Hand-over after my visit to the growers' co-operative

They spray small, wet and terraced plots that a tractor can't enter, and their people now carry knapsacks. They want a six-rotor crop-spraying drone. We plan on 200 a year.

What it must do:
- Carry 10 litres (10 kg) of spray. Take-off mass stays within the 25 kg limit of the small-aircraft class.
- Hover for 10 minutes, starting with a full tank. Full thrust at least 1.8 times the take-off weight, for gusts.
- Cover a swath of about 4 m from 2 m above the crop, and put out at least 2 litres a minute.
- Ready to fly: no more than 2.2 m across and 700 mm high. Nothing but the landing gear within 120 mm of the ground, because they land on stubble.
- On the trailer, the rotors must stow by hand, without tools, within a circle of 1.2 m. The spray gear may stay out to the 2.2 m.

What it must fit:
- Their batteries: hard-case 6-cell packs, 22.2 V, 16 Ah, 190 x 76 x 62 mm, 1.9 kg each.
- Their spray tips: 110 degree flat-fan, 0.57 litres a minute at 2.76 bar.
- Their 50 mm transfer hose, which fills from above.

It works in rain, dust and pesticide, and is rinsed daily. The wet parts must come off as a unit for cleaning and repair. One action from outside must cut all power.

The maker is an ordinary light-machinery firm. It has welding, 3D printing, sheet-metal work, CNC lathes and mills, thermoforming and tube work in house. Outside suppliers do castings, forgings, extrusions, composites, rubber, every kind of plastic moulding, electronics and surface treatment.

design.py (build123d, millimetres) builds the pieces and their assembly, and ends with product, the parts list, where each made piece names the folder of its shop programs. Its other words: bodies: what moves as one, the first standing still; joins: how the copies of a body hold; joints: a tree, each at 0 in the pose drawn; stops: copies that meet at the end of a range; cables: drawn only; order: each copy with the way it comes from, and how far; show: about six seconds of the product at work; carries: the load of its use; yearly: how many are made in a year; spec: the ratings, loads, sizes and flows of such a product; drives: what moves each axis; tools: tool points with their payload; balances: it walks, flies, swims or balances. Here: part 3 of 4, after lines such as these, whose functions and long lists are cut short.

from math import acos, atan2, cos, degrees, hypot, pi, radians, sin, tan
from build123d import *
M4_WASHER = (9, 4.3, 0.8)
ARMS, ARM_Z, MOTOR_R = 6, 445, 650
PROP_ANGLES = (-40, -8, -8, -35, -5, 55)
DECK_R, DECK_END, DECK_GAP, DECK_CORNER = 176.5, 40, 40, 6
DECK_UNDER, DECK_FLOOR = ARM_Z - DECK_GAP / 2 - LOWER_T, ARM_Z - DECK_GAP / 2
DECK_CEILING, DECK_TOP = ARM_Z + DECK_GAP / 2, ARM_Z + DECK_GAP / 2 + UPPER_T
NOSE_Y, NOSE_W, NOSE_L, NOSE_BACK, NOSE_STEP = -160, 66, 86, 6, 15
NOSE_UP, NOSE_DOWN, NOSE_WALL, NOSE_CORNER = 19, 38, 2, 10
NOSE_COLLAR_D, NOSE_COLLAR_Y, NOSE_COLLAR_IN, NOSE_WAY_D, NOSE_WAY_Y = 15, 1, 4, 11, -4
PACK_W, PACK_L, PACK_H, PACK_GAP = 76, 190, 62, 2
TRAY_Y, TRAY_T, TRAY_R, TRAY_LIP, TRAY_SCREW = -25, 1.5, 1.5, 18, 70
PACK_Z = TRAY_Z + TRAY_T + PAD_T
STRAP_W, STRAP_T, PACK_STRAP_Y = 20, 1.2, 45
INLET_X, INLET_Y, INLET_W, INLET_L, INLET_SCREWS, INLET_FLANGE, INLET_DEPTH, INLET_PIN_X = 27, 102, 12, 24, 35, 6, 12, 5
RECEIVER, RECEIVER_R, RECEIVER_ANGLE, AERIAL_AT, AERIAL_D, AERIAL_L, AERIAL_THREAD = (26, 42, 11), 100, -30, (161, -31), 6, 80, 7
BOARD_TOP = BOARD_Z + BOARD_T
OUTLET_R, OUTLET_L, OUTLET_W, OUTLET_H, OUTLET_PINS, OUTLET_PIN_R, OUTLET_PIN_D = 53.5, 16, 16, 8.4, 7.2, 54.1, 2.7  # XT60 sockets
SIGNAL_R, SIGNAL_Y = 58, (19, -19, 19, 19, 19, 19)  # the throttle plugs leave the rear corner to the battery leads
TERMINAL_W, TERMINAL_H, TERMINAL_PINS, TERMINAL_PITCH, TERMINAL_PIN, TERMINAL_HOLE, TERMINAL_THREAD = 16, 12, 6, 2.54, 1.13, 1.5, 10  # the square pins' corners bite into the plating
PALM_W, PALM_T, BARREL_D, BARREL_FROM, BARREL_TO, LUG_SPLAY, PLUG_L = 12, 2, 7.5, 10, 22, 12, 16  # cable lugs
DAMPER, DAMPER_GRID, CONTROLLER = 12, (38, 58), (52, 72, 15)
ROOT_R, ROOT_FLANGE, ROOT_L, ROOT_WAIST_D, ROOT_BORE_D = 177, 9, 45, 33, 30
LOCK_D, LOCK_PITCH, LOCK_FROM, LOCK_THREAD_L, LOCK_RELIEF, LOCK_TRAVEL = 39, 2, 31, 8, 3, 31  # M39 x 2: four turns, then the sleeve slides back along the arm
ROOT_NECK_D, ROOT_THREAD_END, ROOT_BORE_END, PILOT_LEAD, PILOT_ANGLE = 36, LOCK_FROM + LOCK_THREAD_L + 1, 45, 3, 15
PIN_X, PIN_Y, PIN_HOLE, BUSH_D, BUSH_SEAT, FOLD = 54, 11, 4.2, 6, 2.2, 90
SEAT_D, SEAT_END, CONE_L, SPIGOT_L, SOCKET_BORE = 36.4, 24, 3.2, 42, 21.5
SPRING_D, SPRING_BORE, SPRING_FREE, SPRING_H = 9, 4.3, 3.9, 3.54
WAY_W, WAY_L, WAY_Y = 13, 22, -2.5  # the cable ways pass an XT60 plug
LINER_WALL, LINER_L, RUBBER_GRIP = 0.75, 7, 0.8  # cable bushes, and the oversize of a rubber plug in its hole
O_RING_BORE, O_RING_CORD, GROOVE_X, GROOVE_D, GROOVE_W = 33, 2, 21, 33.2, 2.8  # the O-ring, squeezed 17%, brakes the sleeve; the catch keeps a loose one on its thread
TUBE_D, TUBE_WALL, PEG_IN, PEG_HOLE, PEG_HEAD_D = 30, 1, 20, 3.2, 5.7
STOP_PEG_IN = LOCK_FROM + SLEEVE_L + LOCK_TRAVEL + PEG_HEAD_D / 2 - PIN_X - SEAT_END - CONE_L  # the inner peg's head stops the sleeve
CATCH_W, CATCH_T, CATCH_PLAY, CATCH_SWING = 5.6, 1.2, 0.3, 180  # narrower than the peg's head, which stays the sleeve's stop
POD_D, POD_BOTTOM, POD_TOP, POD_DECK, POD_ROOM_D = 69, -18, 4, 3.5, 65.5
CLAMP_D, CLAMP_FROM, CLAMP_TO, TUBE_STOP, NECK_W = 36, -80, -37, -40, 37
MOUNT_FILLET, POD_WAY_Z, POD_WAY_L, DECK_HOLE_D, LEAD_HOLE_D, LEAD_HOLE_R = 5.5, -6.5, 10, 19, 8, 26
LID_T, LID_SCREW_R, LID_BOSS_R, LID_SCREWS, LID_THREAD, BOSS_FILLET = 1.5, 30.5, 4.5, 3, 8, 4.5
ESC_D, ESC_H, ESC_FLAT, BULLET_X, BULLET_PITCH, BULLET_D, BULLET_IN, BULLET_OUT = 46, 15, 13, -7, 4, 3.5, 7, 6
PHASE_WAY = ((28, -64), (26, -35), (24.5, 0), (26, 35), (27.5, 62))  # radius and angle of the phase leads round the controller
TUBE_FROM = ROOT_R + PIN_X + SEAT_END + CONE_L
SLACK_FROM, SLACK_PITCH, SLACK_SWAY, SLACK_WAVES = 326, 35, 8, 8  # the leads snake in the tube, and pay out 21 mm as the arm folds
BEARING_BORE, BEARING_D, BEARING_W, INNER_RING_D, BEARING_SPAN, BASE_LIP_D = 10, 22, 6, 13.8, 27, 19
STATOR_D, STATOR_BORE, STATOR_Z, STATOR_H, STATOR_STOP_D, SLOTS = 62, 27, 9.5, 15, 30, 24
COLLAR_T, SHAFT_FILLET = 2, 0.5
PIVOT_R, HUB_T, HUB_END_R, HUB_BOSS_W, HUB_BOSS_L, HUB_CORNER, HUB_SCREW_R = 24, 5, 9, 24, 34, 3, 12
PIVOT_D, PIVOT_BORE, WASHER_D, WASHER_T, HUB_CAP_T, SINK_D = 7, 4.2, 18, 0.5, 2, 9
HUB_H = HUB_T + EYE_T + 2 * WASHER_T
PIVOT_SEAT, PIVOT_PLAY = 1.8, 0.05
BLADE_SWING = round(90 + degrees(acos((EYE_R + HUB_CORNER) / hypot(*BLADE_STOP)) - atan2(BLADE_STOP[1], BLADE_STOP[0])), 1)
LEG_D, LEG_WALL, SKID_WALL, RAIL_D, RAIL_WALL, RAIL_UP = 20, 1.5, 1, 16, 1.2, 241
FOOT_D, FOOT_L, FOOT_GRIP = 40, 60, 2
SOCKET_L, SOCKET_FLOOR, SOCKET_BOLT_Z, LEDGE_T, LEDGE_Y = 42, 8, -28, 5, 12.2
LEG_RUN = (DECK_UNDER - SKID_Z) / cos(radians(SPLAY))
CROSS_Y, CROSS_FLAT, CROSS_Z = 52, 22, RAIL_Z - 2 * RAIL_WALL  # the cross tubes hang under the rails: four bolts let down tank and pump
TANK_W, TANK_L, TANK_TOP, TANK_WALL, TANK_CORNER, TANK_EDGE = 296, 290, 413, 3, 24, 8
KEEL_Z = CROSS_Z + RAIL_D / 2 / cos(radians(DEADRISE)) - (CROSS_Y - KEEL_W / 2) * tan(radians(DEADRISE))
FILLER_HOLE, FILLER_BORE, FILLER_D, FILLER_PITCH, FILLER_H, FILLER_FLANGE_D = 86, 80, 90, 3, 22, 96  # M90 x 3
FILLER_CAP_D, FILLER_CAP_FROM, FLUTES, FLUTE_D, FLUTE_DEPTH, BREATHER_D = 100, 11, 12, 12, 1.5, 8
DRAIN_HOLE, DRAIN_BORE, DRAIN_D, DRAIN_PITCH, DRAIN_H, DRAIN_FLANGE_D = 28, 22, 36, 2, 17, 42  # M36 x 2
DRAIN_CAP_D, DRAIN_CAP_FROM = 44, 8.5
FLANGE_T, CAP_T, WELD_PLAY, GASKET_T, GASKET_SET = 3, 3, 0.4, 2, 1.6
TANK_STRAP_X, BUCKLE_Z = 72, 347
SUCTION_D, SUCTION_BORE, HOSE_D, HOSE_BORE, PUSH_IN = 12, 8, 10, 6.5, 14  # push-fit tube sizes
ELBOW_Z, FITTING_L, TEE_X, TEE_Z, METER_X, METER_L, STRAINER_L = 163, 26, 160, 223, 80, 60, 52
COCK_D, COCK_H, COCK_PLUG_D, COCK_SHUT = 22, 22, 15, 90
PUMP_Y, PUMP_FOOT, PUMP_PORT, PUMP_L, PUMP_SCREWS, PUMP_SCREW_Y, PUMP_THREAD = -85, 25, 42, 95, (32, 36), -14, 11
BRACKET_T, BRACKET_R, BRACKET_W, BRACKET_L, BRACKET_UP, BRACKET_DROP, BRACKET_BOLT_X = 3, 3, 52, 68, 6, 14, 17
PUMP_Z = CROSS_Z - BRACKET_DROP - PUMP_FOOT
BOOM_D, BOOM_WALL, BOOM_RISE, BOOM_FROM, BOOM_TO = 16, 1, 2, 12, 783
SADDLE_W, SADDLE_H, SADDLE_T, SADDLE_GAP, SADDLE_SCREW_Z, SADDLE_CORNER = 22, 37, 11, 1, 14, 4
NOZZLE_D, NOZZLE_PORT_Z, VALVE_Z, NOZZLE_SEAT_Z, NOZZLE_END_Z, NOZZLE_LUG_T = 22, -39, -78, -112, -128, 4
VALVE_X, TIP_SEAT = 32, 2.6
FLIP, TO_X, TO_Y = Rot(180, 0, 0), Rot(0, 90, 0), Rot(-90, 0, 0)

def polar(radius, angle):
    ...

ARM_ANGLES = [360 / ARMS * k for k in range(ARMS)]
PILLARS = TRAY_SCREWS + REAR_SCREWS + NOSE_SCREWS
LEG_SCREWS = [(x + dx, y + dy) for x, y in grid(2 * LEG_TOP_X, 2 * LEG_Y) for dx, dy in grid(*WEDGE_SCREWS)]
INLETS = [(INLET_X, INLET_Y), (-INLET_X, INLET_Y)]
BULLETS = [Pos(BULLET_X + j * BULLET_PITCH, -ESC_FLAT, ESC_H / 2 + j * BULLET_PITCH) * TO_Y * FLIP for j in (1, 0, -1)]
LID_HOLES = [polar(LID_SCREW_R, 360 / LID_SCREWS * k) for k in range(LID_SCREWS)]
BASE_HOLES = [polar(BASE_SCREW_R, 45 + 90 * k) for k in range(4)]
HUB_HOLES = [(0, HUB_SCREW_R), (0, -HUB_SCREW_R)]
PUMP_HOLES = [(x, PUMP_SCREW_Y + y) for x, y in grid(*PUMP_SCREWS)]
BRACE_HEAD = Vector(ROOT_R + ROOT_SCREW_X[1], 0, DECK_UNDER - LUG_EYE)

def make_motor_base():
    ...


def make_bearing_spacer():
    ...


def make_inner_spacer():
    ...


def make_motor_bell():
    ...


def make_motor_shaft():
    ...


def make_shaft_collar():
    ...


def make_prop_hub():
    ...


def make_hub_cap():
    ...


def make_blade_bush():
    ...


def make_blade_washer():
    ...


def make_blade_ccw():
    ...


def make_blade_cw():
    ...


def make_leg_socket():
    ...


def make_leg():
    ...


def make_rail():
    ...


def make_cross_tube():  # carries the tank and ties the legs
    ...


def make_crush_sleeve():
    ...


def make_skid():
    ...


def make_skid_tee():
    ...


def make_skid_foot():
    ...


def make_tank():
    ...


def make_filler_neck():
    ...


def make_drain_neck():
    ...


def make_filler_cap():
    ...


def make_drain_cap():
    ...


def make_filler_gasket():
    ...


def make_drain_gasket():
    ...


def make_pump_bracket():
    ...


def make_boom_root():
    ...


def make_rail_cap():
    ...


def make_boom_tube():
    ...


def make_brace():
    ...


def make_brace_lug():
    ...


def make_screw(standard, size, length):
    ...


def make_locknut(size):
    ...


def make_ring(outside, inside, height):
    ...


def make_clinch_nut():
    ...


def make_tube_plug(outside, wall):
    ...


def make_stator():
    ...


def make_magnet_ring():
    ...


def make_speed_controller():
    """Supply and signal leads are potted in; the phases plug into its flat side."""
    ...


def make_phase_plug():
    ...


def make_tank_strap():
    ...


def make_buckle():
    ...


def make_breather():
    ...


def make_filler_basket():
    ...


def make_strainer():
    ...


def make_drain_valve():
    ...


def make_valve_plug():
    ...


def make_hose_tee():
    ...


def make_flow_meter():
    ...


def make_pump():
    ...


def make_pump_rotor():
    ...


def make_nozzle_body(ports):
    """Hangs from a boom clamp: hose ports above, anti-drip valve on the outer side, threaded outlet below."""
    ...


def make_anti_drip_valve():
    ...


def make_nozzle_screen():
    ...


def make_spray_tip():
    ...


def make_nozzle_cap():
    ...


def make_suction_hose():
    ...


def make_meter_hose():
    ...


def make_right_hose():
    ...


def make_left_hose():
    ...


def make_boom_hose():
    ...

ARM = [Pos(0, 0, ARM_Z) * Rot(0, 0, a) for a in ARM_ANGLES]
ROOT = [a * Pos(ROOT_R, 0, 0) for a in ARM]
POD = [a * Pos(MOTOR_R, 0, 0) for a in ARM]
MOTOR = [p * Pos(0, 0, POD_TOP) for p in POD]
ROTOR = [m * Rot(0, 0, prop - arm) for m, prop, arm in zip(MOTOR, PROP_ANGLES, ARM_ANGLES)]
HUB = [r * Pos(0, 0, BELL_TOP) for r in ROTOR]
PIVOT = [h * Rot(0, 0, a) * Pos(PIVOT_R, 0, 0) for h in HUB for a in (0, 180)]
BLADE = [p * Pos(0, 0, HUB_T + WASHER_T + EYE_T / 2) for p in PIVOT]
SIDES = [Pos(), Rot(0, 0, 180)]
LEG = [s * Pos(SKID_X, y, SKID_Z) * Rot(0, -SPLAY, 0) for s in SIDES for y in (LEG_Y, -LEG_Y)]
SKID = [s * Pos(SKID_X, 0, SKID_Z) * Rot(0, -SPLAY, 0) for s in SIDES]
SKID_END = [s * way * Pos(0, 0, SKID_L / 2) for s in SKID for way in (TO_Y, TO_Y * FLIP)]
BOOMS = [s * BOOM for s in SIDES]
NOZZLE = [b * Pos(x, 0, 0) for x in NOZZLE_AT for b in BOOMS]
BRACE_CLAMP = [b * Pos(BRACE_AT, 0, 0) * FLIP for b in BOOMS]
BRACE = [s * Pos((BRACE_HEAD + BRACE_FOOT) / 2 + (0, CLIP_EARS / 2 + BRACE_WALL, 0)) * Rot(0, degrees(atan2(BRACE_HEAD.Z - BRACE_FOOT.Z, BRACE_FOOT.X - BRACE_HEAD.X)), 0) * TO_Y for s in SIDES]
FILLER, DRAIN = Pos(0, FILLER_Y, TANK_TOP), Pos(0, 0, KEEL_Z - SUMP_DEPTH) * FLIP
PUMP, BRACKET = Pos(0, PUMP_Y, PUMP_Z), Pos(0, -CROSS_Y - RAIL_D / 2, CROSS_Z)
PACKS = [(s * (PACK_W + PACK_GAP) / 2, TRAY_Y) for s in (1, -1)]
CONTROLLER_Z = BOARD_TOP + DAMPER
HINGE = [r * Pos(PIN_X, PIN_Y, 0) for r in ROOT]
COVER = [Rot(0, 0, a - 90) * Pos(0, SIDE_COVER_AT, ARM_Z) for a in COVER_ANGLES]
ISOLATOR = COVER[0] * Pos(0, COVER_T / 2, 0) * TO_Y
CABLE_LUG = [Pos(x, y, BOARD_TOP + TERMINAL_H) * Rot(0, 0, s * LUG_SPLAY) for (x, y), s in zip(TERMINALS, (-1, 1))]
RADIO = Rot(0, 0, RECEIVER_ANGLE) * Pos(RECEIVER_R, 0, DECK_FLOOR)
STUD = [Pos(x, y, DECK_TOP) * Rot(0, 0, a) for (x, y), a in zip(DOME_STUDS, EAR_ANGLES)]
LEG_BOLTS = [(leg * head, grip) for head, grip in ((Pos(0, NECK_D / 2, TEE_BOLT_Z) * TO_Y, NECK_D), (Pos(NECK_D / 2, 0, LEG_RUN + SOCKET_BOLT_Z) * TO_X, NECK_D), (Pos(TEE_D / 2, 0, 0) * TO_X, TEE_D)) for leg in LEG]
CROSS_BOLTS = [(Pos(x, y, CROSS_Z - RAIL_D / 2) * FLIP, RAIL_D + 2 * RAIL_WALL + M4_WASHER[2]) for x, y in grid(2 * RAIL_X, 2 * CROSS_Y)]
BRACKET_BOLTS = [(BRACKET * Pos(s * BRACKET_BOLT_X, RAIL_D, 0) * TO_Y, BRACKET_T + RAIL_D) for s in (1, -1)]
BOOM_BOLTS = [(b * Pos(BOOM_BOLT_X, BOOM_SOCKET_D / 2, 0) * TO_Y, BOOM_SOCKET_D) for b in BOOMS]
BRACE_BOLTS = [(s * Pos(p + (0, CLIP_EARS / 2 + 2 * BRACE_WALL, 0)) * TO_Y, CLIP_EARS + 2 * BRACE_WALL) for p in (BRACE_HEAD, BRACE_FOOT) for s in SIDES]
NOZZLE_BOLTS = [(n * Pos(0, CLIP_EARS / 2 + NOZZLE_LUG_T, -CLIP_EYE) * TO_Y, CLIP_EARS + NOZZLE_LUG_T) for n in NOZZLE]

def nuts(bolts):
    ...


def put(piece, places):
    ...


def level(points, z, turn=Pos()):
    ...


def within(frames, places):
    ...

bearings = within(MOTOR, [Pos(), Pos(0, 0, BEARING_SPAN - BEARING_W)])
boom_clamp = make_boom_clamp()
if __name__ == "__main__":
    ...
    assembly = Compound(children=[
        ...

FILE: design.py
        *put(make_screw("ISO7380", 3, 8), within(POD, level(LID_HOLES, POD_BOTTOM - LID_T, FLIP))),  # Lid screw
        *put(make_speed_controller(), within(POD, [Pos(0, 0, POD_BOTTOM)])),  # Speed controller
        *put(make_phase_plug(), within(POD, [Pos(0, 0, POD_BOTTOM) * b for b in BULLETS])),  # Phase plug
        *put(make_motor_base(), MOTOR),  # Motor base
        *put(make_screw("ISO7380", 4, 10), within(MOTOR, level(BASE_HOLES, -POD_DECK, FLIP))),  # Base screw
        *put(make_stator(), MOTOR),  # Stator
        *put(make_ring(BEARING_D, INNER_RING_D + 0.6, BEARING_W), bearings),  # Bearing outer ring
        *put(make_ring(INNER_RING_D, BEARING_BORE, BEARING_W), bearings),  # Bearing inner ring
        *put(make_bearing_spacer(), within(MOTOR, [Pos(0, 0, BEARING_W)])),  # Bearing spacer
        *put(make_inner_spacer(), within(MOTOR, [Pos(0, 0, BEARING_W)])),  # Inner spacer
        *put(make_motor_bell(), ROTOR),  # Motor bell
        *put(make_magnet_ring(), ROTOR),  # Magnet ring
        *put(make_motor_shaft(), ROTOR),  # Motor shaft
        *put(make_shaft_collar(), within(ROTOR, [FLIP])),  # Shaft collar
        *put(make_screw("ISO7380", 4, 8), within(ROTOR, [Pos(0, 0, -COLLAR_T) * FLIP])),  # Shaft screw
        *put(make_prop_hub(), HUB),  # Prop hub
        *put(make_hub_cap(), within(HUB, [Pos(0, 0, HUB_H)])),  # Hub cap
        *put(make_screw("ISO4762", 4, 20), within(HUB, level(HUB_HOLES, HUB_H + HUB_CAP_T))),  # Hub screw
        *put(make_screw("ISO10642", 4, 22), within(PIVOT, [FLIP])),  # Blade bolt
        *put(make_ring(*M4_WASHER), within(PIVOT, [Pos(0, 0, HUB_H + HUB_CAP_T)])),  # Pivot washer
        *put(make_locknut(4), within(PIVOT, [Pos(0, 0, HUB_H + HUB_CAP_T + M4_WASHER[2])])),  # Blade nut
        *put(make_blade_bush(), within(PIVOT, [Pos(0, 0, HUB_T - PIVOT_SEAT)])),  # Blade bush
        *put(make_blade_washer(), within(PIVOT, [Pos(0, 0, HUB_T), Pos(0, 0, HUB_H - WASHER_T)])),  # Blade washer
        *put(make_blade_ccw(), [b for k, b in enumerate(BLADE) if k % 4 < 2]),  # Blade CCW
        *put(make_blade_cw(), [b for k, b in enumerate(BLADE) if k % 4 > 1]),  # Blade CW
        *put(make_leg_socket(), within(LEG, [Pos(0, 0, LEG_RUN)])),  # Leg socket
        *put(make_clinch_nut(), level(LEG_SCREWS, DECK_FLOOR)),  # Clinch nut
        *put(make_screw("ISO4762", 4, 10), level(LEG_SCREWS, DECK_UNDER - LEDGE_T, FLIP)),  # Leg screw
        *put(make_leg(), LEG),  # Leg
        *put(make_rail(), within(SKID, [Pos(0, 0, RAIL_UP)])),  # Rail
        *put(make_skid_tee(), LEG),  # Skid tee
        *put(make_skid(), SKID),  # Skid
        *put(make_skid_foot(), within(SKID_END, [Pos(0, 0, -FOOT_L)])),  # Skid foot
        *put(make_tube_plug(LEG_D, SKID_WALL), SKID_END),  # Skid plug
        *put(make_screw("ISO4762", 3, 30), [head for head, _ in LEG_BOLTS]),  # Leg bolt
        *put(make_locknut(3), nuts(LEG_BOLTS)),  # Leg nut
        *put(make_cross_tube(), [Pos(0, s * CROSS_Y, CROSS_Z) for s in (1, -1)]),  # Cross tube
        *put(make_crush_sleeve(), [head * FLIP * Pos(0, 0, 2 * RAIL_WALL) for head, _ in CROSS_BOLTS] + [head * FLIP for head, _ in BRACKET_BOLTS]),  # Crush sleeve
        *put(make_ring(*M4_WASHER), [nut * FLIP for nut in nuts(CROSS_BOLTS)]),  # Cradle washer
        *put(make_screw("ISO7380", 4, 25), [head for head, _ in CROSS_BOLTS + BRACKET_BOLTS]),  # Cradle bolt
        *put(make_locknut(4), nuts(CROSS_BOLTS + BRACKET_BOLTS)),  # Cradle nut
        Pos(0, 0, KEEL_Z) * make_tank(),  # Tank-1
        *put(make_tank_strap(), [Pos(s * TANK_STRAP_X, 0, KEEL_Z) for s in (1, -1)]),  # Tank strap
        *put(make_buckle(), [Pos(s * TANK_STRAP_X, -TANK_L / 2 - STRAP_T, BUCKLE_Z) * Rot(90, 0, 0) for s in (1, -1)]),  # Buckle
        FILLER * make_filler_neck(),  # Filler neck-1
        FILLER * Pos(0, 0, FILLER_H) * make_filler_basket(),  # Filler basket-1
        FILLER * Pos(0, 0, FILLER_H + GASKET_SET - GASKET_T) * make_filler_gasket(),  # Filler gasket-1
        FILLER * make_filler_cap(),  # Filler cap-1
        FILLER * Pos(0, 0, FILLER_H + GASKET_SET + CAP_T) * make_breather(),  # Breather-1
        DRAIN * make_drain_neck(),  # Drain neck-1
        DRAIN * Pos(0, 0, DRAIN_H + GASKET_SET - GASKET_T) * make_drain_gasket(),  # Drain gasket-1
        DRAIN * make_drain_cap(),  # Drain cap-1
        Pos(0, 0, ELBOW_Z) * make_drain_valve(),  # Drain valve-1
        Pos(0, 0, ELBOW_Z) * make_valve_plug(),  # Valve plug-1
        PUMP * Pos(-PUMP_PORT, 0, 0) * TO_X * FLIP * make_strainer(),  # Strainer-1
        BRACKET * make_pump_bracket(),  # Pump bracket-1
        PUMP * make_pump(),  # Pump-1
        PUMP * make_pump_rotor(),  # Pump rotor-1
        *put(make_screw("ISO7380", 4, 12), within([PUMP], level(PUMP_HOLES, PUMP_FOOT + BRACKET_T))),  # Pump screw
        Pos(METER_X, PUMP_Y, PUMP_Z) * make_flow_meter(),  # Flow meter-1
        Pos(TEE_X, 0, TEE_Z) * make_hose_tee(),  # Hose tee-1
        Pos() * make_suction_hose(),  # Suction hose-1
        PUMP * Pos(PUMP_PORT - PUSH_IN, 0, 0) * TO_X * make_ring(HOSE_D, HOSE_BORE, METER_X - METER_L / 2 - PUMP_PORT + 2 * PUSH_IN),  # Pump hose-1
        Pos() * make_meter_hose(),  # Meter hose-1
        Pos() * make_right_hose(),  # Right hose-1
        Pos() * make_left_hose(),  # Left hose-1
        *put(make_boom_hose(), SIDES),  # Boom hose
        *put(make_boom_root(), BOOMS),  # Boom root
        *put(make_rail_cap(), within(BOOMS, [Rot(0, 0, 180)])),  # Rail cap
        *put(make_screw("ISO4762", 4, 20), within(BOOMS, [Pos(SADDLE_T, 0, s * SADDLE_SCREW_Z) * TO_X for s in (1, -1)])),  # Saddle screw
        *put(make_boom_tube(), within(BOOMS, [Pos(BOOM_FROM, 0, 0)])),  # Boom tube
        *put(make_tube_plug(BOOM_D, BOOM_WALL), within(BOOMS, [Pos(BOOM_TO, 0, 0) * TO_X])),  # Boom plug
        *put(make_screw("ISO4762", 3, 25), [head for head, _ in BOOM_BOLTS]),  # Boom bolt
        *put(make_locknut(3), nuts(BOOM_BOLTS)),  # Boom nut
        *put(make_brace_lug(), within(SIDES, [Pos(BRACE_HEAD.X, 0, DECK_UNDER)])),  # Brace lug
        *put(make_brace(), BRACE),  # Brace
        *put(boom_clamp, BRACE_CLAMP),  # Brace clamp
        *put(boom_clamp, NOZZLE),  # Nozzle clamp
        *put(make_screw("ISO7380", 4, 20), [head for head, _ in BRACE_BOLTS + NOZZLE_BOLTS]),  # Clamp bolt
        *put(make_locknut(4), nuts(BRACE_BOLTS + NOZZLE_BOLTS)),  # Clamp nut
        *put(make_nozzle_body([TO_X, TO_X * FLIP]), NOZZLE[:2]),  # Inner nozzle
        *put(make_nozzle_body([TO_X * FLIP]), NOZZLE[2:]),  # Outer nozzle
        *put(make_anti_drip_valve(), within(NOZZLE, [Pos(VALVE_X, 0, VALVE_Z) * TO_X])),  # Anti-drip valve
        *put(make_nozzle_screen(), within(NOZZLE, [Pos(0, 0, NOZZLE_SEAT_Z)])),  # Nozzle screen
        *put(make_ring(17, 8, 2), within(NOZZLE, [Pos(0, 0, NOZZLE_SEAT_Z - TIP_SEAT)])),  # Nozzle gasket
        *put(make_spray_tip(), within(NOZZLE, [Pos(0, 0, NOZZLE_SEAT_Z - TIP_SEAT)])),  # Spray tip
        *put(make_nozzle_cap(), within(NOZZLE, [Pos(0, 0, NOZZLE_SEAT_Z)])),  # Nozzle cap
    ])


def copies(piece, count, first=1):
    return [f"{piece}-{first + k}" for k in range(count)]


def share(k, piece, each=1):
    """The copies of a piece that belong to arm, side or nozzle k."""
    return copies(piece, each, k * each + 1)


def one(k, piece):
    return f"{piece}-{k + 1}"


def bushes(k):
    """The cable bushes of arm k: in its root, its socket and its motor mount."""
    return share(k, "Cable bush", 2) + [one(2 * ARMS + k, "Cable bush")]


def blade_copy(b):
    """Blade b of all twelve: odd rotors turn anticlockwise."""
    return f"Blade {'CW' if b % 4 > 1 else 'CCW'}-{b // 4 * 2 + b % 2 + 1}"


def at(frame, x=0, y=0, z=0):
    return [round(v, 3) for v in (frame * Pos(x, y, z)).position]


def way(frame, x=0, y=0, z=0):
    return [round(v, 6) for v in (frame * Pos(x, y, z)).position - frame.position]


def made(folder, material, finish, **more):
    return {"folder": folder, "material": material, "finish": finish, **more}


def bought(name, finish=None, material=None, grams=None, **more):
    return {key: value for key, value in {"bought": name, "finish": finish, "material": material, "grams": grams, **more}.items() if value}


def thread(male, size, pitch, start, end):
    return {"male": male, "d": size, "pitch": pitch, "from": list(start), "to": list(end)}


def hose(size, bore_size, grams):
    return bought(f"polyurethane hose {size} x {bore_size}, cut to length", "#e6e6d8 plastic", "TPU", grams, tube=size)


ALU, HARD_ALU, SHEET_ALU = "aluminium 6061-T6", "aluminium 7075-T6", "aluminium 5052-H32"
BLACK, GREY, SILVER = "#1c1c1f anodised aluminium", "#3b3d40 anodised aluminium", "#d9dbde anodised aluminium"
STRAP_NAME = "polyester lashing strap 20 mm with cam buckle"
DARK, NYLON = "#202023 plastic", "PA6-GF30"
PUMP_NAME = "diaphragm pump 3.5 L/min with 4 bar bypass valve, brushless motor 44 V 30 W with built-in speed controller and PWM input"
COCK_NAME = "quarter-turn angle shut-off valve with end stops and friction seats, push-fit 12 mm"
MOTOR_NAME = "frameless brushless outrunner motor 6215, 24 slots and 28 magnets, 170 rpm/V, 48 V 45 A"
PIECES = {
    "Lower plate": made("lower_plate", HARD_ALU, BLACK),
    "Upper plate": made("upper_plate", HARD_ALU, BLACK),
    "Hatch lid": made("hatch_lid", SHEET_ALU, BLACK),
    "Pillar": made("pillar", ALU, BLACK),
    "Side cover": made("side_cover", SHEET_ALU, BLACK),
    "Isolator cover": made("isolator_cover", SHEET_ALU, BLACK),
    "Rear cover": made("rear_cover", SHEET_ALU, BLACK),
    "Dome": made("dome", "ASA", "#f4503a plastic"),
    "Nose": made("nose", "PA12", "#8d9096 plastic"),
    "Battery tray": made("battery_tray", SHEET_ALU, BLACK),
    "Battery pad": made("battery_pad", "foam", "black rubber"),
    "Spacer": made("spacer", ALU, BLACK),
    "Dome seal": made("dome_seal", "foam", "black rubber"),
    "Front seal": made("front_seal", "foam", "black rubber"),
    "Hatch seal": made("hatch_seal", "foam", "black rubber"),
    "Power board": made("power_board", "FR4", "#1b5e33 plastic"),
    "Arm root": made("arm_root", ALU, BLACK, threads=[thread(True, LOCK_D, LOCK_PITCH, (LOCK_FROM, 0, 0), (ROOT_THREAD_END, 0, 0))]),
    "Lock sleeve": made("lock_sleeve", ALU, SILVER, threads=[thread(False, LOCK_D, LOCK_PITCH, (0, 0, 0), (0, 0, LOCK_THREAD_L))]),
    "Arm socket": made("arm_socket", HARD_ALU, SILVER),
    "Hinge bush": made("hinge_bush", "stainless steel 420", "stainless steel"),
    "Friction washer": made("friction_washer", "stainless steel 304", "stainless steel"),
    "Pressure plate": made("pressure_plate", "stainless steel 304", "stainless steel"),
    "Arm tube": made("arm_tube", "carbon fibre", DARK),
    "Sleeve catch": made("sleeve_catch", "stainless steel 301", "stainless steel"),
    "Motor mount": made("motor_mount", ALU, BLACK),
    "Mount lid": made("mount_lid", ALU, BLACK),
    "Motor base": made("motor_base", ALU, BLACK),
    "Bearing spacer": made("bearing_spacer", ALU, "aluminium"),
    "Inner spacer": made("inner_spacer", ALU, "aluminium"),
    "Motor bell": made("motor_bell", HARD_ALU, BLACK),
    "Motor shaft": made("motor_shaft", "stainless steel 420", "stainless steel"),
    "Shaft collar": made("shaft_collar", "stainless steel 303", "stainless steel"),
    "Prop hub": made("prop_hub", HARD_ALU, BLACK),
    "Hub cap": made("hub_cap", HARD_ALU, BLACK),
    "Blade bush": made("blade_bush", "stainless steel 303", "stainless steel"),
    "Blade washer": made("blade_washer", "acetal (POM)", "white plastic"),
    "Blade CCW": made("blade_ccw", NYLON, "#2a2b2e plastic"),
    "Blade CW": made("blade_cw", NYLON, "#2a2b2e plastic"),
    "Leg socket": made("leg_socket", ALU, BLACK),
    "Leg": made("leg", ALU, BLACK),
    "Rail": made("rail", ALU, BLACK),
    "Cross tube": made("cross_tube", SHEET_ALU, BLACK),
    "Crush sleeve": made("crush_sleeve", "stainless steel 303", "stainless steel"),
    "Skid": made("skid", ALU, BLACK),
    "Skid tee": made("skid_tee", ALU, BLACK),
    "Skid foot": made("skid_foot", "foam", "#e2502c plastic"),
    "Tank": made("tank", "HDPE", "#26232a plastic"),
    "Filler neck": made("filler_neck", "HDPE", "#26232a plastic", threads=[thread(True, FILLER_D, FILLER_PITCH, (0, 0, FLANGE_T + 1.5 * FILLER_PITCH), (0, 0, FILLER_H))]),
    "Filler cap": made("filler_cap", "PP", DARK, threads=[thread(False, FILLER_D, FILLER_PITCH, (0, 0, FILLER_CAP_FROM), (0, 0, FILLER_H + GASKET_SET - 1.5 * FILLER_PITCH))]),
    "Filler gasket": made("filler_gasket", "rubber FKM", "black rubber"),
    "Drain neck": made("drain_neck", "HDPE", "#26232a plastic", threads=[thread(True, DRAIN_D, DRAIN_PITCH, (0, 0, FLANGE_T + 1.5 * DRAIN_PITCH), (0, 0, DRAIN_H))]),
    "Drain cap": made("drain_cap", "PP", "#b9b79c plastic", threads=[thread(False, DRAIN_D, DRAIN_PITCH, (0, 0, DRAIN_CAP_FROM), (0, 0, DRAIN_H + GASKET_SET - 1.5 * DRAIN_PITCH))]),
    "Drain gasket": made("drain_gasket", "rubber FKM", "black rubber"),
    "Pump bracket": made("pump_bracket", SHEET_ALU, BLACK),
    "Boom root": made("boom_root", ALU, BLACK),
    "Rail cap": made("rail_cap", ALU, BLACK),
    "Boom tube": made("boom_tube", HARD_ALU, GREY),
    "Brace": made("brace", SHEET_ALU, GREY),
    "Brace lug": made("brace_lug", ALU, BLACK),
    "Brace clamp": made("boom_clamp", ALU, BLACK),
    "Nozzle clamp": made("boom_clamp", ALU, SILVER),
    **{name: bought(size, "stainless steel", "stainless steel 304") for size, names in {
        "ISO7380 M3x6": ["Peg screw", "Board screw", "Inlet screw"],
        "ISO7380 M3x8": ["Lower pillar screw", "Upper pillar screw", "Lid screw"],
        "ISO7380 M3x16": ["Nose screw"],
        "ISO7380 M3x20": ["Tray screw"],
        "ISO7380 M4x8": ["Upper root screw", "Lower root screw", "Shaft screw"],
        "ISO7380 M4x10": ["Base screw"],
        "ISO7380 M4x12": ["Lug screw", "Pump screw"],
        "ISO7380 M4x20": ["Clamp bolt"],
        "ISO7380 M4x25": ["Cradle bolt"],
        "ISO7380 M6x10": ["Terminal screw"],
        "ISO4762 M3x12": ["Pinch screw"],
        "ISO4762 M3x25": ["Boom bolt"],
        "ISO4762 M3x30": ["Leg bolt"],
        "ISO4762 M4x10": ["Leg screw"],
        "ISO4762 M4x20": ["Hub screw", "Saddle screw"],
        "ISO10642 M4x22": ["Blade bolt"],
        "ISO7089 M4": ["Pivot washer", "Cradle washer"],
        "ISO4035 M6x0.75": ["Aerial nut"],
        "ISO10511 M3": ["Leg nut", "Boom nut"],
        "ISO10511 M4": ["Blade nut", "Cradle nut", "Clamp nut"],
    }.items() for name in names},
    "Clinch nut": bought("CLINCH M4", "stainless steel", "stainless steel 420"),  # hardened, to bite into 7075
    "Standoff": bought("STANDOFF M3x8", "stainless steel", "stainless steel 420"),
    "Hinge screw": bought("ISO7380 M4x20", "zinc steel"),  # class 10.9, zinc flake
    "Hinge spring": bought(f"stack of three DIN 6796 conical spring washers for M4 in series, free height {SPRING_FREE}", "stainless steel", "stainless steel 301", 1.2),
    "Lock ring": bought(f"ORING {O_RING_BORE}x{O_RING_CORD}", "black rubber", "rubber FKM"),
    "Bearing outer ring": bought("BEARING 6900"),
    "Bearing inner ring": bought("BEARING 6900"),
    "Dome stud": bought("quarter-turn wing stud 6.4", "blackened steel", "stainless steel 304", 7),
    "Stud retainer": bought("push-on retainer for a quarter-turn stud 6.4", DARK, "PA6", 0.4),
    "Stud receptacle": bought("knurled press-in spring clip receptacle for a quarter-turn stud 6.4", "stainless steel", "stainless steel 420", 4),
    "Stator": bought(MOTOR_NAME, "copper", "electrical steel M270-35A", 170),
    "Magnet ring": bought(MOTOR_NAME, "#1e1f2a paint", "mild steel S235", 85),
    "Speed controller": bought("potted field-oriented motor controller 12S 80 A, IP67, with supply leads and 3.5 mm phase sockets", DARK, "PBT-GF30", 55),
    "Phase plug": bought("bullet plug 3.5 mm 60 A, insulated with adhesive-lined heat-shrink", "black rubber", "brass", 1),
    "Flight controller": bought("flight controller 5 V 2 W with two supply inputs, gyroscopes, accelerometers and barometer", "#3a3d44 paint", ALU, 85),
    "Damper": bought("self-adhesive gel damping pad 12 x 12 x 12", "#4f8fd0 plastic", "silicone", 2),
    "Radio receiver": bought("radio control and telemetry receiver 2.4 GHz 5 V", DARK, "ABS", 18),
    "Aerial": bought("bulkhead whip aerial 2.4 GHz with sealing ring and coaxial lead", DARK, "TPU", 7, threads=[thread(True, AERIAL_D, 0.75, (0, 0, 0), (0, 0, AERIAL_THREAD))]),
    "Satellite receiver": bought("GNSS receiver with compass 5 V", "white plastic", "ASA", 40),
    "Status lamp": bought("LED pilot lamp 12 mm 5 V with resistor, IP67", "white plastic", "PC", 4),
    "Cable bush": bought("silicone tube 19 x 17.5, cut to length", "black rubber", "silicone", 0.3),
    "Phase bush": bought("silicone tube 8 x 6.5, cut to length", "black rubber", "silicone", 0.1),
    "Power terminal": bought("press-fit board terminal M6, 36 pins, 350 A", "tin", "brass", 25, threads=[thread(False, 6, 1, (0, 0, TERMINAL_H), (0, 0, TERMINAL_H - TERMINAL_THREAD))]),
    "Cable lug": bought("tinned copper tube lug 10 mm2, M6", "tin", "copper", 6),
    "Motor socket": bought("XT60PW-F board socket 60 A", "#e9b81f plastic", "PA6", 4),
    "Motor plug": bought("XT60 cable plug 60 A", "#e9b81f plastic", "PA6", 4),
    "Battery socket": bought("anti-spark panel socket 150 A, 280 A peak", "#e9b81f plastic", "PA6", 16, threads=[thread(False, 3, 0.5, (s * INLET_SCREWS / 2, 0, 0), (s * INLET_SCREWS / 2, 0, INLET_FLANGE)) for s in (1, -1)]),
    "Battery plug": bought("anti-spark cable plug 150 A, 280 A peak", "#e9b81f plastic", "PA6", 14),

    "Isolator plug": bought("anti-spark isolator loop plug 150 A, 280 A peak", DARK, "PA6", 22),
    "Battery": bought("hard-case lithium battery pack 6S 22.2 V 16 Ah 25C with fuse, protection board and thermistor", "#24262c plastic", "ABS", 1900),
    "Battery strap": bought("hook-and-loop strap 20 mm", DARK, "fabric", 8),
    "Tank strap": bought(STRAP_NAME, DARK, "fabric", 14),
    "Buckle": bought(STRAP_NAME, "#7d7a82 paint", "zinc", 25),
    "Skid plug": bought("rubber tube plug 20 x 1", "black rubber", "rubber EPDM", 3),
    "Boom plug": bought("rubber tube plug 16 x 1", "black rubber", "rubber EPDM", 2),
    "Breather": bought("push-in duckbill breather valve 8 mm", "black rubber", "rubber FKM", 1),
    "Filler basket": bought("tank filling basket 78 mm, 20 mesh", DARK, "PP", 14),
    "Strainer": bought("line strainer 50 mesh with screwed bowl, 12 mm stem and push-fit port", DARK, "PP", 18),
    "Drain valve": bought(COCK_NAME, "#b9b79c plastic", "PBT-GF30", 15),
    "Valve plug": bought(COCK_NAME, "#b9b79c plastic", "acetal (POM)", 6),
    "Hose tee": bought("push-fit tee 10 mm", DARK, "PBT-GF30", 15),
    "Flow meter": bought("turbine flow meter 5 V, 0.3 to 6 L/min, push-fit 10 mm", "#8f9088 plastic", "acetal (POM)", 30),
    "Pump": bought(PUMP_NAME, DARK, NYLON, 250, threads=[thread(False, 4, 0.7, (x, y, PUMP_FOOT), (x, y, PUMP_FOOT - PUMP_THREAD)) for x, y in PUMP_HOLES]),
    "Pump rotor": bought(PUMP_NAME, "steel", "stainless steel 420", 70),
    "Suction hose": hose(SUCTION_D, SUCTION_BORE, 19),
    "Pump hose": hose(HOSE_D, HOSE_BORE, 2),
    "Meter hose": hose(HOSE_D, HOSE_BORE, 6),
    "Right hose": hose(HOSE_D, HOSE_BORE, 16),
    "Left hose": hose(HOSE_D, HOSE_BORE, 32),
    "Boom hose": hose(HOSE_D, HOSE_BORE, 25),
    **{name: bought(f"nozzle body, {kind}, push-fit 10 mm", DARK, "PP-GF30", 32, threads=[thread(True, 18, 1.5, (0, 0, NOZZLE_SEAT_Z), (0, 0, NOZZLE_SEAT_Z + 12)), thread(True, 20, 1.5, (20, 0, VALVE_Z), (VALVE_X, 0, VALVE_Z))])
       for name, kind in (("Inner nozzle", "tee"), ("Outer nozzle", "end"))},
    "Anti-drip valve": bought("diaphragm check valve cap 0.7 bar, FKM", DARK, "PP-GF30", 8, threads=[thread(False, 20, 1.5, (0, 0, -10), (0, 0, 0))]),
    "Nozzle screen": bought("tip strainer 100 mesh", "stainless steel", "stainless steel 316", 2),
    "Nozzle gasket": bought("nozzle seat gasket", "black rubber", "rubber FKM", 0.6),
    "Spray tip": bought("flat-fan spray tip 110-015, 0.57 L/min at 2.76 bar", "#2f3a30 plastic", "acetal (POM)", 2),
    "Nozzle cap": bought("nozzle cap M18 x 1.5", DARK, "PP-GF30", 5, threads=[thread(False, 18, 1.5, (0, 0, 0), (0, 0, 10))]),
}

SKY, GROUND = [0, 0, 1], [0, 0, -1]
UNLOCKED = 360 * LOCK_TRAVEL / LOCK_PITCH
BLADES = {f"blade {k + 1}{letter}": side * 90 for k in range(ARMS) for letter, side in (("a", 1), ("b", -1))}
STOWED = {f"rotor {k + 1}": (90 + ARM_ANGLES[k] - PROP_ANGLES[k]) * (-1) ** k % 360 for k in range(ARMS)}  # folded blades lie along their arm
CATCHES = {f"catch {k + 1}": CATCH_SWING for k in range(ARMS)}
BODIES, JOINTS, STOPS, DRIVES = {"frame": ["Lower plate-1"], "pump rotor": ["Pump rotor-1"], "valve plug": ["Valve plug-1"]}, [], [], []
for k in range(ARMS):
    n, ahead = k + 1, (k + 1) % ARMS + 1  # the arms fold round the body: the one ahead gives way by a third of its fold
    BODIES[f"sleeve {n}"] = share(k, "Lock sleeve")
    BODIES[f"catch {n}"] = share(k, "Sleeve catch")
    BODIES[f"arm {n}"] = [c for piece, each in (("Arm socket", 1), ("Lock ring", 1), ("Arm tube", 1), ("Peg screw", 2), ("Motor mount", 1), ("Pinch screw", 2), ("Mount lid", 1), ("Lid screw", LID_SCREWS),
                                                ("Speed controller", 1), ("Phase plug", len(BULLETS)), ("Motor base", 1), ("Base screw", 4), ("Stator", 1), ("Bearing outer ring", 2), ("Bearing spacer", 1), ("Phase bush", 1)) for c in share(k, piece, each)] + bushes(k)[1:]
    BODIES[f"rotor {n}"] = [c for piece, each in (("Motor bell", 1), ("Magnet ring", 1), ("Motor shaft", 1), ("Bearing inner ring", 2), ("Inner spacer", 1), ("Shaft collar", 1), ("Shaft screw", 1), ("Prop hub", 1), ("Hub cap", 1),
                                                  ("Hub screw", 2), ("Blade bolt", 2), ("Blade nut", 2), ("Pivot washer", 2), ("Blade bush", 2), ("Blade washer", 4)) for c in share(k, piece, each)]
    JOINTS += [
        {"name": f"fold {n}", "type": "hinge", "on": "frame", "moves": f"arm {n}", "at": at(HINGE[k]), "axis": SKY, "range": [0, FOLD],
         "after": {**STOWED, **BLADES, **CATCHES, f"lock {n}": UNLOCKED, f"lock {ahead}": UNLOCKED, f"fold {ahead}": FOLD / 3}, "holds_by": [one(k, "Pressure plate"), one(k, "Arm socket")]},
        {"name": f"lock {n}", "type": "screw", "on": f"arm {n}", "moves": f"sleeve {n}", "at": at(ROOT[k], PIN_X), "axis": way(ARM[k], 1), "pitch": LOCK_PITCH, "range": [0, UNLOCKED],
         "after": {f"catch {n}": CATCH_SWING}, "comes_out": True, "holds_by": [one(k, "Lock ring"), one(k, "Lock sleeve")]},
        {"name": f"catch {n}", "type": "hinge", "on": f"arm {n}", "moves": f"catch {n}", "at": at(ARM[k], TUBE_FROM + STOP_PEG_IN, 0, TUBE_D / 2), "axis": SKY,
         "holds_by": [one(2 * k, "Peg screw"), one(k, "Sleeve catch")]},
        {"name": f"rotor {n}", "type": "hinge", "on": f"arm {n}", "moves": f"rotor {n}", "at": at(MOTOR[k]), "axis": GROUND if k % 2 else SKY},
    ]
    STOPS += [{"joint": f"lock {n}", "at": 0, "between": [one(k, "Lock sleeve"), one(k, "Arm socket")]}, {"joint": f"lock {n}", "at": UNLOCKED, "between": [one(k, "Lock sleeve"), one(2 * k, "Peg screw")]}]
    STOPS += [{"joint": f"fold {n}", "at": end, "between": [one(k, "Arm socket"), one(k, "Arm root")]} for end in (0, FOLD)]
    DRIVES.append({"joint": f"rotor {n}", "by": [one(k, "Stator"), one(k, "Magnet ring")], "rated": 1.2, "peak": 2.5, "speed": 36000, "brake": False})  # 0.056 N m/A: 21 A rated, 45 A peak
    for b, letter in ((2 * k, "a"), (2 * k + 1, "b")):
        BODIES[f"blade {n}{letter}"] = [blade_copy(b)]
        JOINTS.append({"name": f"blade {n}{letter}", "type": "hinge", "on": f"rotor {n}", "moves": f"blade {n}{letter}", "at": at(BLADE[b]), "axis": SKY, "range": [-BLADE_SWING, BLADE_SWING],
                       "holds_by": [one(2 * b + 1, "Blade washer"), blade_copy(b)]})
        STOPS += [{"joint": f"blade {n}{letter}", "at": s * BLADE_SWING, "between": [blade_copy(b), one(k, "Prop hub")]} for s in (1, -1)]
JOINTS.append({"name": "pump", "type": "hinge", "on": "frame", "moves": "pump rotor", "at": at(PUMP, y=-50), "axis": [0, 1, 0]})
DRIVES.append({"joint": "pump", "by": ["Pump-1", "Pump rotor-1"], "rated": 0.08, "peak": 0.2, "speed": 18000, "brake": False})  # 0.7 A rated, 1.7 A peak
JOINTS.append({"name": "valve", "type": "hinge", "on": "frame", "moves": "valve plug", "at": [0, 0, ELBOW_Z], "axis": SKY, "range": [0, COCK_SHUT], "holds_by": ["Drain valve-1", "Valve plug-1"]})

HOSE_ENDS = [("Suction hose-1", "Drain valve-1", "Strainer-1"), ("Pump hose-1", "Pump-1", "Flow meter-1"), ("Meter hose-1", "Flow meter-1", "Hose tee-1"), ("Right hose-1", "Hose tee-1", "Inner nozzle-1"),
             ("Left hose-1", "Hose tee-1", "Inner nozzle-2"), ("Boom hose-1", "Inner nozzle-1", "Outer nozzle-1"), ("Boom hose-2", "Inner nozzle-2", "Outer nozzle-2")]
# Glue is epoxy on tubes, stators and magnets, retaining compound on bearings, heat-conducting under the speed controllers, and adhesive backing on foam, pads and receivers.
# Lamps, cable bushes and battery sockets are bedded in silicone, and a bead of it shuts every edge and tab slot of the covers.
COVERS = copies("Side cover", len(COVER) - 1) + ["Rear cover-1"]
JOINS = [
    *[[one(k, a), one(k, b), how] for k in range(ARMS) for a, b, how in (
        ("Hinge screw", "Arm root", "glue"), ("Arm tube", "Arm socket", "glue"), ("Motor mount", "Arm tube", "clamp"), ("Speed controller", "Mount lid", "glue"),
        ("Stator", "Motor base", "glue"), ("Magnet ring", "Motor bell", "glue"), ("Motor shaft", "Motor bell", "press"), ("Shaft screw", "Motor shaft", "glue"), ("Motor plug", "Motor socket", "press"), ("Phase bush", "Motor mount", "glue"))],
    *[[c, one(k, seat), "glue"] for k in range(ARMS) for c, seat in zip(bushes(k), ("Arm root", "Arm socket", "Motor mount"))],
    *[[c, one(k, "Speed controller"), "press"] for k in range(ARMS) for c in share(k, "Phase plug", len(BULLETS))],
    *[[one(j, ring_name), one(j // 2, seat), how] for j in range(2 * ARMS) for ring_name, seat, how in (("Bearing outer ring", "Motor base", "glue"), ("Bearing inner ring", "Motor shaft", "press"))],
    *[[one(2 * k, "Peg screw"), one(k, "Arm socket"), "glue"] for k in range(ARMS)],  # so that the catch never turns its screw
    *[[c, "Power board-1", "solder"] for c in copies("Motor socket", ARMS)],
    *[[c, "Power board-1", "press"] for c in copies("Power terminal", 2)],
    *[[c, "Lower plate-1", "press"] for c in copies("Standoff", ARMS) + copies("Clinch nut", len(LEG_SCREWS))],
    *[[c, plate, "glue"] for c in COVERS + ["Isolator cover-1"] for plate in ("Lower plate-1", "Upper plate-1")],
    *[join for j in range(len(STUD)) for join in ([one(j, "Stud receptacle"), "Upper plate-1", "press"], [one(j, "Stud retainer"), one(j, "Dome stud"), "press"], [one(j, "Stud receptacle"), one(j, "Dome stud"), "clamp"])],
    *[[c, other, "glue"] for c in copies("Damper", 4) for other in ("Power board-1", "Flight controller-1")],
    *[[c, "Nose-1", "glue"] for c in copies("Status lamp", 2)],
    ["Satellite receiver-1", "Nose-1", "glue"], ["Radio receiver-1", "Lower plate-1", "glue"], ["Battery pad-1", "Battery tray-1", "glue"],
    *[[c, "Upper plate-1", "glue"] for c in ("Dome seal-1", "Front seal-1", "Hatch seal-1")],
    *[[plug, one(k, "Battery socket"), "press"] for k, plug in enumerate(copies("Battery plug", 2) + ["Isolator plug-1"])],
    *[[c, other, "tie"] for c in copies("Battery strap", 2) for other in ("Battery tray-1", "Battery-1", "Battery-2")],
    *[[c, other, "tie"] for c in copies("Tank strap", 2) for other in ("Tank-1", "Cross tube-1", "Cross tube-2")],
    *[[one(j // 2, "Rail"), one(j, "Leg"), "weld"] for j in range(4)],  # TIG
    *[[one(j, piece), one(j // 2, "Skid"), "press"] for j in range(4) for piece in ("Skid foot", "Skid plug")],
    ["Filler neck-1", "Tank-1", "weld"], ["Drain neck-1", "Tank-1", "weld"],  # spin welds
    ["Breather-1", "Filler cap-1", "press"],
    ["Drain valve-1", "Drain cap-1", "press"], ["Strainer-1", "Pump-1", "press"], *[[line, end, "press"] for line, *ends in HOSE_ENDS for end in ends],  # push-fit ports hold by a toothed collet and seal by an O-ring
    *[[one(k, a), one(k, b), how] for k in range(2) for a, b, how in (("Boom root", "Rail", "clamp"), ("Rail cap", "Rail", "clamp"), ("Boom plug", "Boom tube", "press"), ("Brace clamp", "Boom tube", "clamp"))],
    *[[one(j, "Nozzle clamp"), one(j % 2, "Boom tube"), "clamp"] for j in range(4)],
]


def step(names, source=None, travel=40, **more):
    return {"put": names if isinstance(names, list) else [names], **({"from": source, "travel": travel} if source else {}), **more}


def bolt_steps(bolts, bolt, nut, first=1):
    """Each bolt from its head's side, then its locknut from the other."""
    return [s for j, (head, _) in enumerate(bolts) for s in (step(f"{bolt}-{first + j}", way(head, z=1), 35), step(f"{nut}-{first + j}", way(head, z=-1), 8))]


def arm_steps(k):
    out, back, n = way(ARM[k], 1), way(ARM[k], -1), k + 1
    low, high = 2 * k, 2 * k + 1
    return [
        {"group": f"bell {n}", "steps": [step(one(k, "Motor bell")), step(one(k, "Motor shaft"), SKY, 45), step(one(k, "Magnet ring"), GROUND)]},
        {"group": f"motor {n}", "steps": [
            step(one(k, "Motor base")), step([one(high, "Bearing outer ring"), one(high, "Bearing inner ring")], GROUND), step(one(k, "Bearing spacer"), GROUND), step(one(k, "Inner spacer"), GROUND),
            step([one(low, "Bearing outer ring"), one(low, "Bearing inner ring")], GROUND), step(one(k, "Stator"), SKY), step(f"@bell {n}", SKY),
            step(one(k, "Shaft collar"), GROUND), step(one(k, "Shaft screw"), GROUND)]},
        {"group": f"controller {n}", "steps": [step(one(k, "Mount lid")), step(one(k, "Speed controller"), SKY), step(share(k, "Phase plug", len(BULLETS)), way(ARM[k], y=-1))]},
        {"group": f"mount {n}", "steps": [step(one(k, "Motor mount")), step(bushes(k)[2], back, 50)]},
        {"group": f"arm {n}", "steps": [
            step(one(k, "Arm tube")), step(f"@mount {n}", out, 50), step(one(high, "Peg screw"), SKY), step(share(k, "Pinch screw", 2), way(ARM[k], y=1)), step(f"@motor {n}", SKY), step(share(k, "Base screw", 4), GROUND),
            step(one(k, "Phase bush"), GROUND), step(f"@controller {n}", GROUND), step(share(k, "Lid screw", LID_SCREWS), GROUND)]},
        {"group": f"socket {n}", "steps": [
            step(one(k, "Arm socket")), step(one(k, "Lock ring"), in_place="opened"),  # stretched over the seat
            step(bushes(k)[1], back, 20)]},
        step(bushes(k)[0], out, 20), step(one(k, "Friction washer"), SKY), step(f"@socket {n}", out), *[step(one(k, piece), SKY) for piece in ("Hinge bush", "Pressure plate", "Hinge spring", "Hinge screw")],
        step(one(k, "Lock sleeve"), out, 100), step(f"@arm {n}", out, 45), step(one(k, "Sleeve catch"), SKY), step(one(low, "Peg screw"), SKY),
    ]


def propeller_steps(k):
    washers = share(k, "Blade washer", 4)
    return [
        {"group": f"propeller {k + 1}", "steps": [
            step(one(k, "Prop hub")), step(share(k, "Blade bolt", 2), GROUND), step(share(k, "Blade bush", 2), SKY), step(washers[::2], SKY), step([blade_copy(2 * k), blade_copy(2 * k + 1)], SKY),
            step(washers[1::2], SKY), step(one(k, "Hub cap"), SKY), step(share(k, "Pivot washer", 2), SKY), step(share(k, "Blade nut", 2), SKY)]},
        step(f"@propeller {k + 1}", SKY), step(share(k, "Hub screw", 2), SKY),
    ]


def side_steps(k):
    """A pair of legs with its rail, skid and sockets."""
    up, down, legs = way(SKID[k], z=1), way(SKID[k], z=-1), (2 * k, 2 * k + 1)
    ends = [way(SKID_END[j], z=1) for j in legs]
    return [
        {"group": f"leg frame {k + 1}", "steps": [step(one(k, "Rail")), *[step(one(j, "Leg"), end) for j, end in zip(legs, ends)]]},
        {"group": f"skid {k + 1}", "steps": [step(one(k, "Skid")), *[step(one(j, piece), end, 180) for piece in ("Skid tee", "Skid foot", "Skid plug") for j, end in zip(legs, ends)]]},
        {"group": f"side {k + 1}", "steps": [step(f"@leg frame {k + 1}"), step(f"@skid {k + 1}", down), step(share(k, "Leg socket", 2), up), step(share(k, "Crush sleeve", 2), SKY),
                                             *[s for j in (0, 4, 8) for s in bolt_steps(LEG_BOLTS[j + 2 * k:j + 2 * k + 2], "Leg bolt", "Leg nut", j + 2 * k + 1)]]},
    ]


def nozzle_steps(j):
    down, body = way(NOZZLE[j], z=-1), f"{'Inner' if j < 2 else 'Outer'} nozzle-{j % 2 + 1}"
    return [{"group": f"nozzle {j + 1}", "steps": [step(body), step(one(j, "Anti-drip valve"), way(NOZZLE[j], 1)), *[step(one(j, piece), down) for piece in ("Nozzle screen", "Nozzle gasket", "Spray tip", "Nozzle cap")]]},
            step(f"@nozzle {j + 1}", way(NOZZLE[j], y=1))]


def boom_steps(k):
    out = way(BOOMS[k], 1)
    return [step(one(k, "Rail cap"), way(BOOMS[k], -1), 12), step(one(k, "Boom root"), out), step(share(k, "Saddle screw", 2), out, 60), step(one(k, "Boom tube"), out, 45),
            *[step(c, out, 520) for c in (one(k, "Nozzle clamp"), one(k, "Brace clamp"), one(k + 2, "Nozzle clamp"))], step(one(k, "Boom plug"), out)]


ORDER = [
    *side_steps(0), *side_steps(1),
    {"group": "pump", "steps": [step(["Pump-1", "Pump rotor-1"]), step("Pump bracket-1", SKY), step(copies("Pump screw", 4), SKY), step("Strainer-1", [-1, 0, 0])]},
    {"group": "tank", "steps": [
        step("Tank-1"), step("Filler neck-1", SKY), step("Drain neck-1", GROUND), step("Drain gasket-1", GROUND), step("Drain cap-1", GROUND), step(["Drain valve-1", "Valve plug-1"], GROUND),
        step("Filler basket-1", SKY, 80), step("Filler gasket-1", SKY), step("Filler cap-1", SKY), step("Breather-1", SKY)]},
    {"group": "cradle", "steps": [
        step("Cross tube-2"), step(copies("Crush sleeve", 2, 5), [0, -1, 0]), step("@pump", [0, -1, 0]), *bolt_steps(BRACKET_BOLTS, "Cradle bolt", "Cradle nut", 5),
        step("@tank", SKY, 150), step("Cross tube-1", GROUND), step(copies("Tank strap", 2), in_place="tied"), step(copies("Buckle", 2), [0, -1, 0])]},
    {"group": "board", "steps": [step("Power board-1"), step(copies("Motor socket", ARMS), SKY), step(copies("Power terminal", 2), SKY), step(copies("Damper", 4), SKY), step("Flight controller-1", SKY)]},
    {"group": "isolator", "steps": [step("Isolator cover-1"), step("Battery socket-3", way(ISOLATOR, z=1)), step(copies("Inlet screw", 2, 5), way(ISOLATOR, z=-1))]},
    {"group": "upper deck", "steps": [step("Upper plate-1"), step(copies("Stud receptacle", len(STUD)), GROUND), step(copies("Battery socket", 2), SKY), step(copies("Inlet screw", 4), GROUND)]},
    step("Lower plate-1"), step(copies("Standoff", ARMS), GROUND), step(copies("Clinch nut", len(LEG_SCREWS)), SKY), step(copies("Aerial", 2), GROUND), step(copies("Aerial nut", 2), SKY),
    step(copies("Arm root", ARMS), SKY), step(copies("Lower root screw", 4 * ARMS - 4), GROUND),
    step(copies("Brace lug", 2), GROUND), step(copies("Lug screw", 4), GROUND), step(copies("Pillar", len(PILLARS)), SKY), step(copies("Lower pillar screw", 6), GROUND),
    step("Nose-1", GROUND), step(copies("Nose screw", 2), GROUND), step(copies("Status lamp", 2), [0, -1, 0]),
    step("@side 1", GROUND), step("@side 2", GROUND), step(copies("Leg screw", len(LEG_SCREWS)), GROUND), *boom_steps(0), *boom_steps(1), *bolt_steps(BOOM_BOLTS, "Boom bolt", "Boom nut"),
    step(copies("Cradle washer", len(CROSS_BOLTS)), SKY), step("@cradle", GROUND, 300), *bolt_steps(CROSS_BOLTS, "Cradle bolt", "Cradle nut"),
    *[step(one(k, "Brace"), way(SIDES[k], y=1)) for k in range(2)], *[s for j in range(4) for s in nozzle_steps(j)], *bolt_steps(BRACE_BOLTS + NOZZLE_BOLTS, "Clamp bolt", "Clamp nut"),
    step("Suction hose-1", in_place="threaded"), step("Pump hose-1", [1, 0, 0]), step("Flow meter-1", [1, 0, 0], 20), step("Meter hose-1", in_place="threaded"), step("Hose tee-1", [0, 1, 0], 20),
    *[step(line, in_place="threaded") for line, *_ in HOSE_ENDS[3:]],  # a curved hose is bent into place and pushed home at both ends
    *[s for k in range(ARMS) for s in arm_steps(k)],
    step("@board", SKY, 60), step(copies("Board screw", ARMS), SKY, 60), *[step(one(k, "Motor plug"), path=[way(ARM[k], 12), [0, 0, 50]]) for k in range(ARMS)],
    step(["Radio receiver-1", "Satellite receiver-1"], SKY),
    step(COVERS, SKY, 50), step("@isolator", SKY, 50), step("@upper deck", SKY), step(copies("Upper root screw", 4 * ARMS) + copies("Upper pillar screw", 4), SKY),
    *[step(one(j, piece), SKY) for j in range(2) for piece in ("Cable lug", "Terminal screw")],  # the lugs hang on the upper deck's sockets, and are screwed down through the hatch
    step(["Dome seal-1", "Front seal-1", "Hatch seal-1"], SKY), step(copies("Spacer", 4), SKY), step("Hatch lid-1", SKY), step(copies("Spacer", 4, 5), SKY),
    step("Battery tray-1", SKY), step(copies("Tray screw", 4), SKY), step("Battery pad-1", SKY),
    *[s for k in range(ARMS) for s in propeller_steps(k)],
    step(copies("Battery", 2), SKY), step(copies("Battery strap", 2), in_place="tied"), step(copies("Battery plug", 2), SKY), step(copies("Stud retainer", len(STUD)), SKY), step("Dome-1", SKY, 90),
    *[step(one(j, "Dome stud"), SKY, 16, turn={"at": at(stud), "axis": SKY, "angle": 90}) for j, stud in enumerate(STUD)], step("Isolator plug-1", way(ISOLATOR, z=1)),
]


def cable(diameter, colour, *stations):
    return {"d": diameter, "finish": f"{colour} rubber", "through": [[body, point, heading] for body, point, heading in stations]}


def fixed(point, heading):
    return "frame", [round(v, 2) for v in point], list(heading)


def arm_cables(k):
    """Supply pair and signal lead from the board through root, hinge and tube to the speed controller; three phases go round it to the stator, so that the lid comes down 70 mm."""
    arm, body, out, lines = ARM[k], f"arm {k + 1}", way(ARM[k], 1), []
    plug, deck = OUTLET_R + OUTLET_L + PLUG_L, BOARD_TOP - ARM_Z
    for diameter, colour, start, y, z in ((4.2, "red", (plug, OUTLET_PINS / 2, deck + OUTLET_H / 2), -1.4, 2.3), (4.2, "black", (plug, -OUTLET_PINS / 2, deck + OUTLET_H / 2), -1.4, -2.3),
                                          (2.4, "white", (SIGNAL_R + 5, SIGNAL_Y[k], deck + 3), 2.6, 0)):
        lines.append(cable(diameter, colour, ("frame", at(arm, *start), out), ("frame", at(ROOT[k], -ROOT_L, 2 * y, 2 * z), out), ("frame", at(ROOT[k], 0, 2 * y + 4, 2 * z), out),
                           ("frame", at(ROOT[k], ROOT_BORE_END, WAY_Y + y, z), out), ("frame", at(ROOT[k], PIN_X - LINER_L / 2, WAY_Y + y, z), out),
                           (body, at(ROOT[k], PIN_X + LINER_L / 2, WAY_Y + y, z), out), (body, at(ROOT[k], PIN_X + SEAT_END, WAY_Y + y, z), out),
                           *[(body, at(arm, SLACK_FROM + j * SLACK_PITCH, y + (-1) ** j * SLACK_SWAY, z), out) for j in range(SLACK_WAVES)],
                           (body, at(POD[k], TUBE_STOP - 8, y, POD_WAY_Z + z), out), (body, at(POD[k], -ESC_D / 2, y, POD_WAY_Z + z - 1.5), out)))
    for bullet, (dx, dy) in zip(BULLETS, ((1.6, 0), (-0.8, 1.5), (-0.8, -1.5))):
        z = POD_BOTTOM + bullet.position.Z
        lines.append(cable(2.6, "black", (body, at(POD[k], bullet.position.X, -ESC_FLAT - BULLET_OUT, z), way(arm, y=-1)),
                           *[(body, at(POD[k], *polar(r, a), z), way(arm, *polar(1, a + 90))) for r, a in PHASE_WAY],
                           (body, at(MOTOR[k], dx, LEAD_HOLE_R + dy, -POD_DECK / 2), SKY), (body, at(MOTOR[k], dx, LEAD_HOLE_R + dy, STATOR_Z - 2.5), SKY)))
    return lines


def battery_cables():
    """The inner poles of the two sockets go to the board; the outer ones meet in the isolator, which puts the packs in series."""
    under, out, outer = DECK_TOP - INLET_DEPTH, way(ISOLATOR, z=1), INLET_X + INLET_PIN_X
    near, far = (fixed(at(ISOLATOR, s * INLET_PIN_X, 0, -INLET_DEPTH), out) for s in (-1, 1))
    return [
        *[cable(6, colour, fixed((x + s * INLET_PIN_X, TRAY_Y + PACK_L / 2, PACK_Z + 40), (0, 1, 0)), fixed((plug_x + s * INLET_PIN_X, INLET_Y, DECK_TOP + INLET_FLANGE + PLUG_L), GROUND))
          for (x, _), (plug_x, _) in zip(PACKS, INLETS) for colour, s in (("red", -1), ("black", 1))],
        *[cable(6, colour, fixed((s * (INLET_X - INLET_PIN_X), INLET_Y, under - 2), way(lug, y=-1)), fixed(at(lug, 0, BARREL_TO, BARREL_D / 2), way(lug, y=-1)))
          for colour, s, lug in zip(("red", "black"), (1, -1), CABLE_LUG)],
        cable(6, "black", fixed((outer, INLET_Y, under - 2), (1, -1, 0)), fixed((80, 72, ARM_Z + 10), (1, 0, 0)), near),
        cable(6, "red", fixed((-outer, INLET_Y, under), GROUND), fixed((0, INLET_Y, DECK_FLOOR + 4), (1, 0, 0)), fixed((56, 88, DECK_FLOOR + 4), (1, -0.6, 0)), far),
    ]


def radio_cables():
    """The receiver's lead, and a coaxial one to each aerial: the far one runs round the board on the floor."""
    near, far = ([fixed(at(side, AERIAL_AT[0] - 20, AERIAL_AT[1] - 10, ARM_Z), way(side, 1, 0.3)), fixed(at(side, *AERIAL_AT, DECK_UNDER + AERIAL_THREAD), GROUND)] for side in SIDES)
    return [
        *[cable(1.2, colour, fixed((CONTROLLER[0] / 2, d - 28, CONTROLLER_MID), (1, 0, 0)), fixed(at(RADIO, 0, d, RECEIVER[2]), GROUND)) for colour, d in (("black", -2), ("red", 0), ("white", 2))],
        cable(1.4, "grey", fixed(at(RADIO, RECEIVER[0] / 2, 0, 7), way(RADIO, 1)), *near),
        cable(1.4, "grey", fixed(at(RADIO, 0, -RECEIVER[1] / 2, 3), way(RADIO, y=-1)), *[fixed(at(arm, RECEIVER_R, 0, 3 - DECK_GAP / 2), way(arm, y=-1)) for arm in ARM[:2:-1]], *far),
    ]


def nose_way(x, y):
    """Down through the collar of the nose."""
    return [fixed((x, -110, ARM_Z + y), (0, -1, 0)), fixed((x, NOSE_Y + NOSE_COLLAR_Y + y, DECK_FLOOR + 2), GROUND)]


def belly_way(x, y):
    """On through the nose's floor and down the front of the tank."""
    return [*nose_way(x, y), fixed((x, NOSE_Y + NOSE_WAY_Y + y, DECK_UNDER - NOSE_DOWN), GROUND), fixed((x, NOSE_Y + NOSE_WAY_Y + y, 300), GROUND)]


# Rails and leads
# 44.4 V, two 6S packs in series, 82 A hovering and 270 A peak: pack -> 8 AWG leads -> anti-spark plug and socket -> isolator between the packs, and 350 A terminals J1 and J2 of the power board.
#   Rotors 1 to 6, 45 A peak: XT60 sockets J3 to J8 -> 12 AWG pair in each arm -> 80 A speed controller -> three phases to the stator; throttle from J9 to J14. No brakes or encoders: sensorless.
#   Pump, 1.7 A peak: fuse F1 -> J16 -> its own speed controller. The flight controller sets its speed by the flow meter, 2.3 L/min for 2.8 bar; its bypass opens at 4 bar.
# 5 V, 1 A, twice: fuse F2 -> converter U2 -> J15, and fuse F3 -> converter U1 -> J17. Either feeds the flight controller, and through it radio receiver, satellite receiver, flow meter and both status lamps.
# Stop: the isolator plug on the frame's side cuts all drives; it goes in last, with the dome shut. The radio's disarm switch zeroes all throttles, and a speed controller stops when its signal does.
#   On loss of link the pump stops and the aircraft flies home. Each pack has its own fuse.
CONTROLLER_MID, CONTROLLER_END = CONTROLLER_Z + CONTROLLER[2] / 2, CONTROLLER[1] / 2
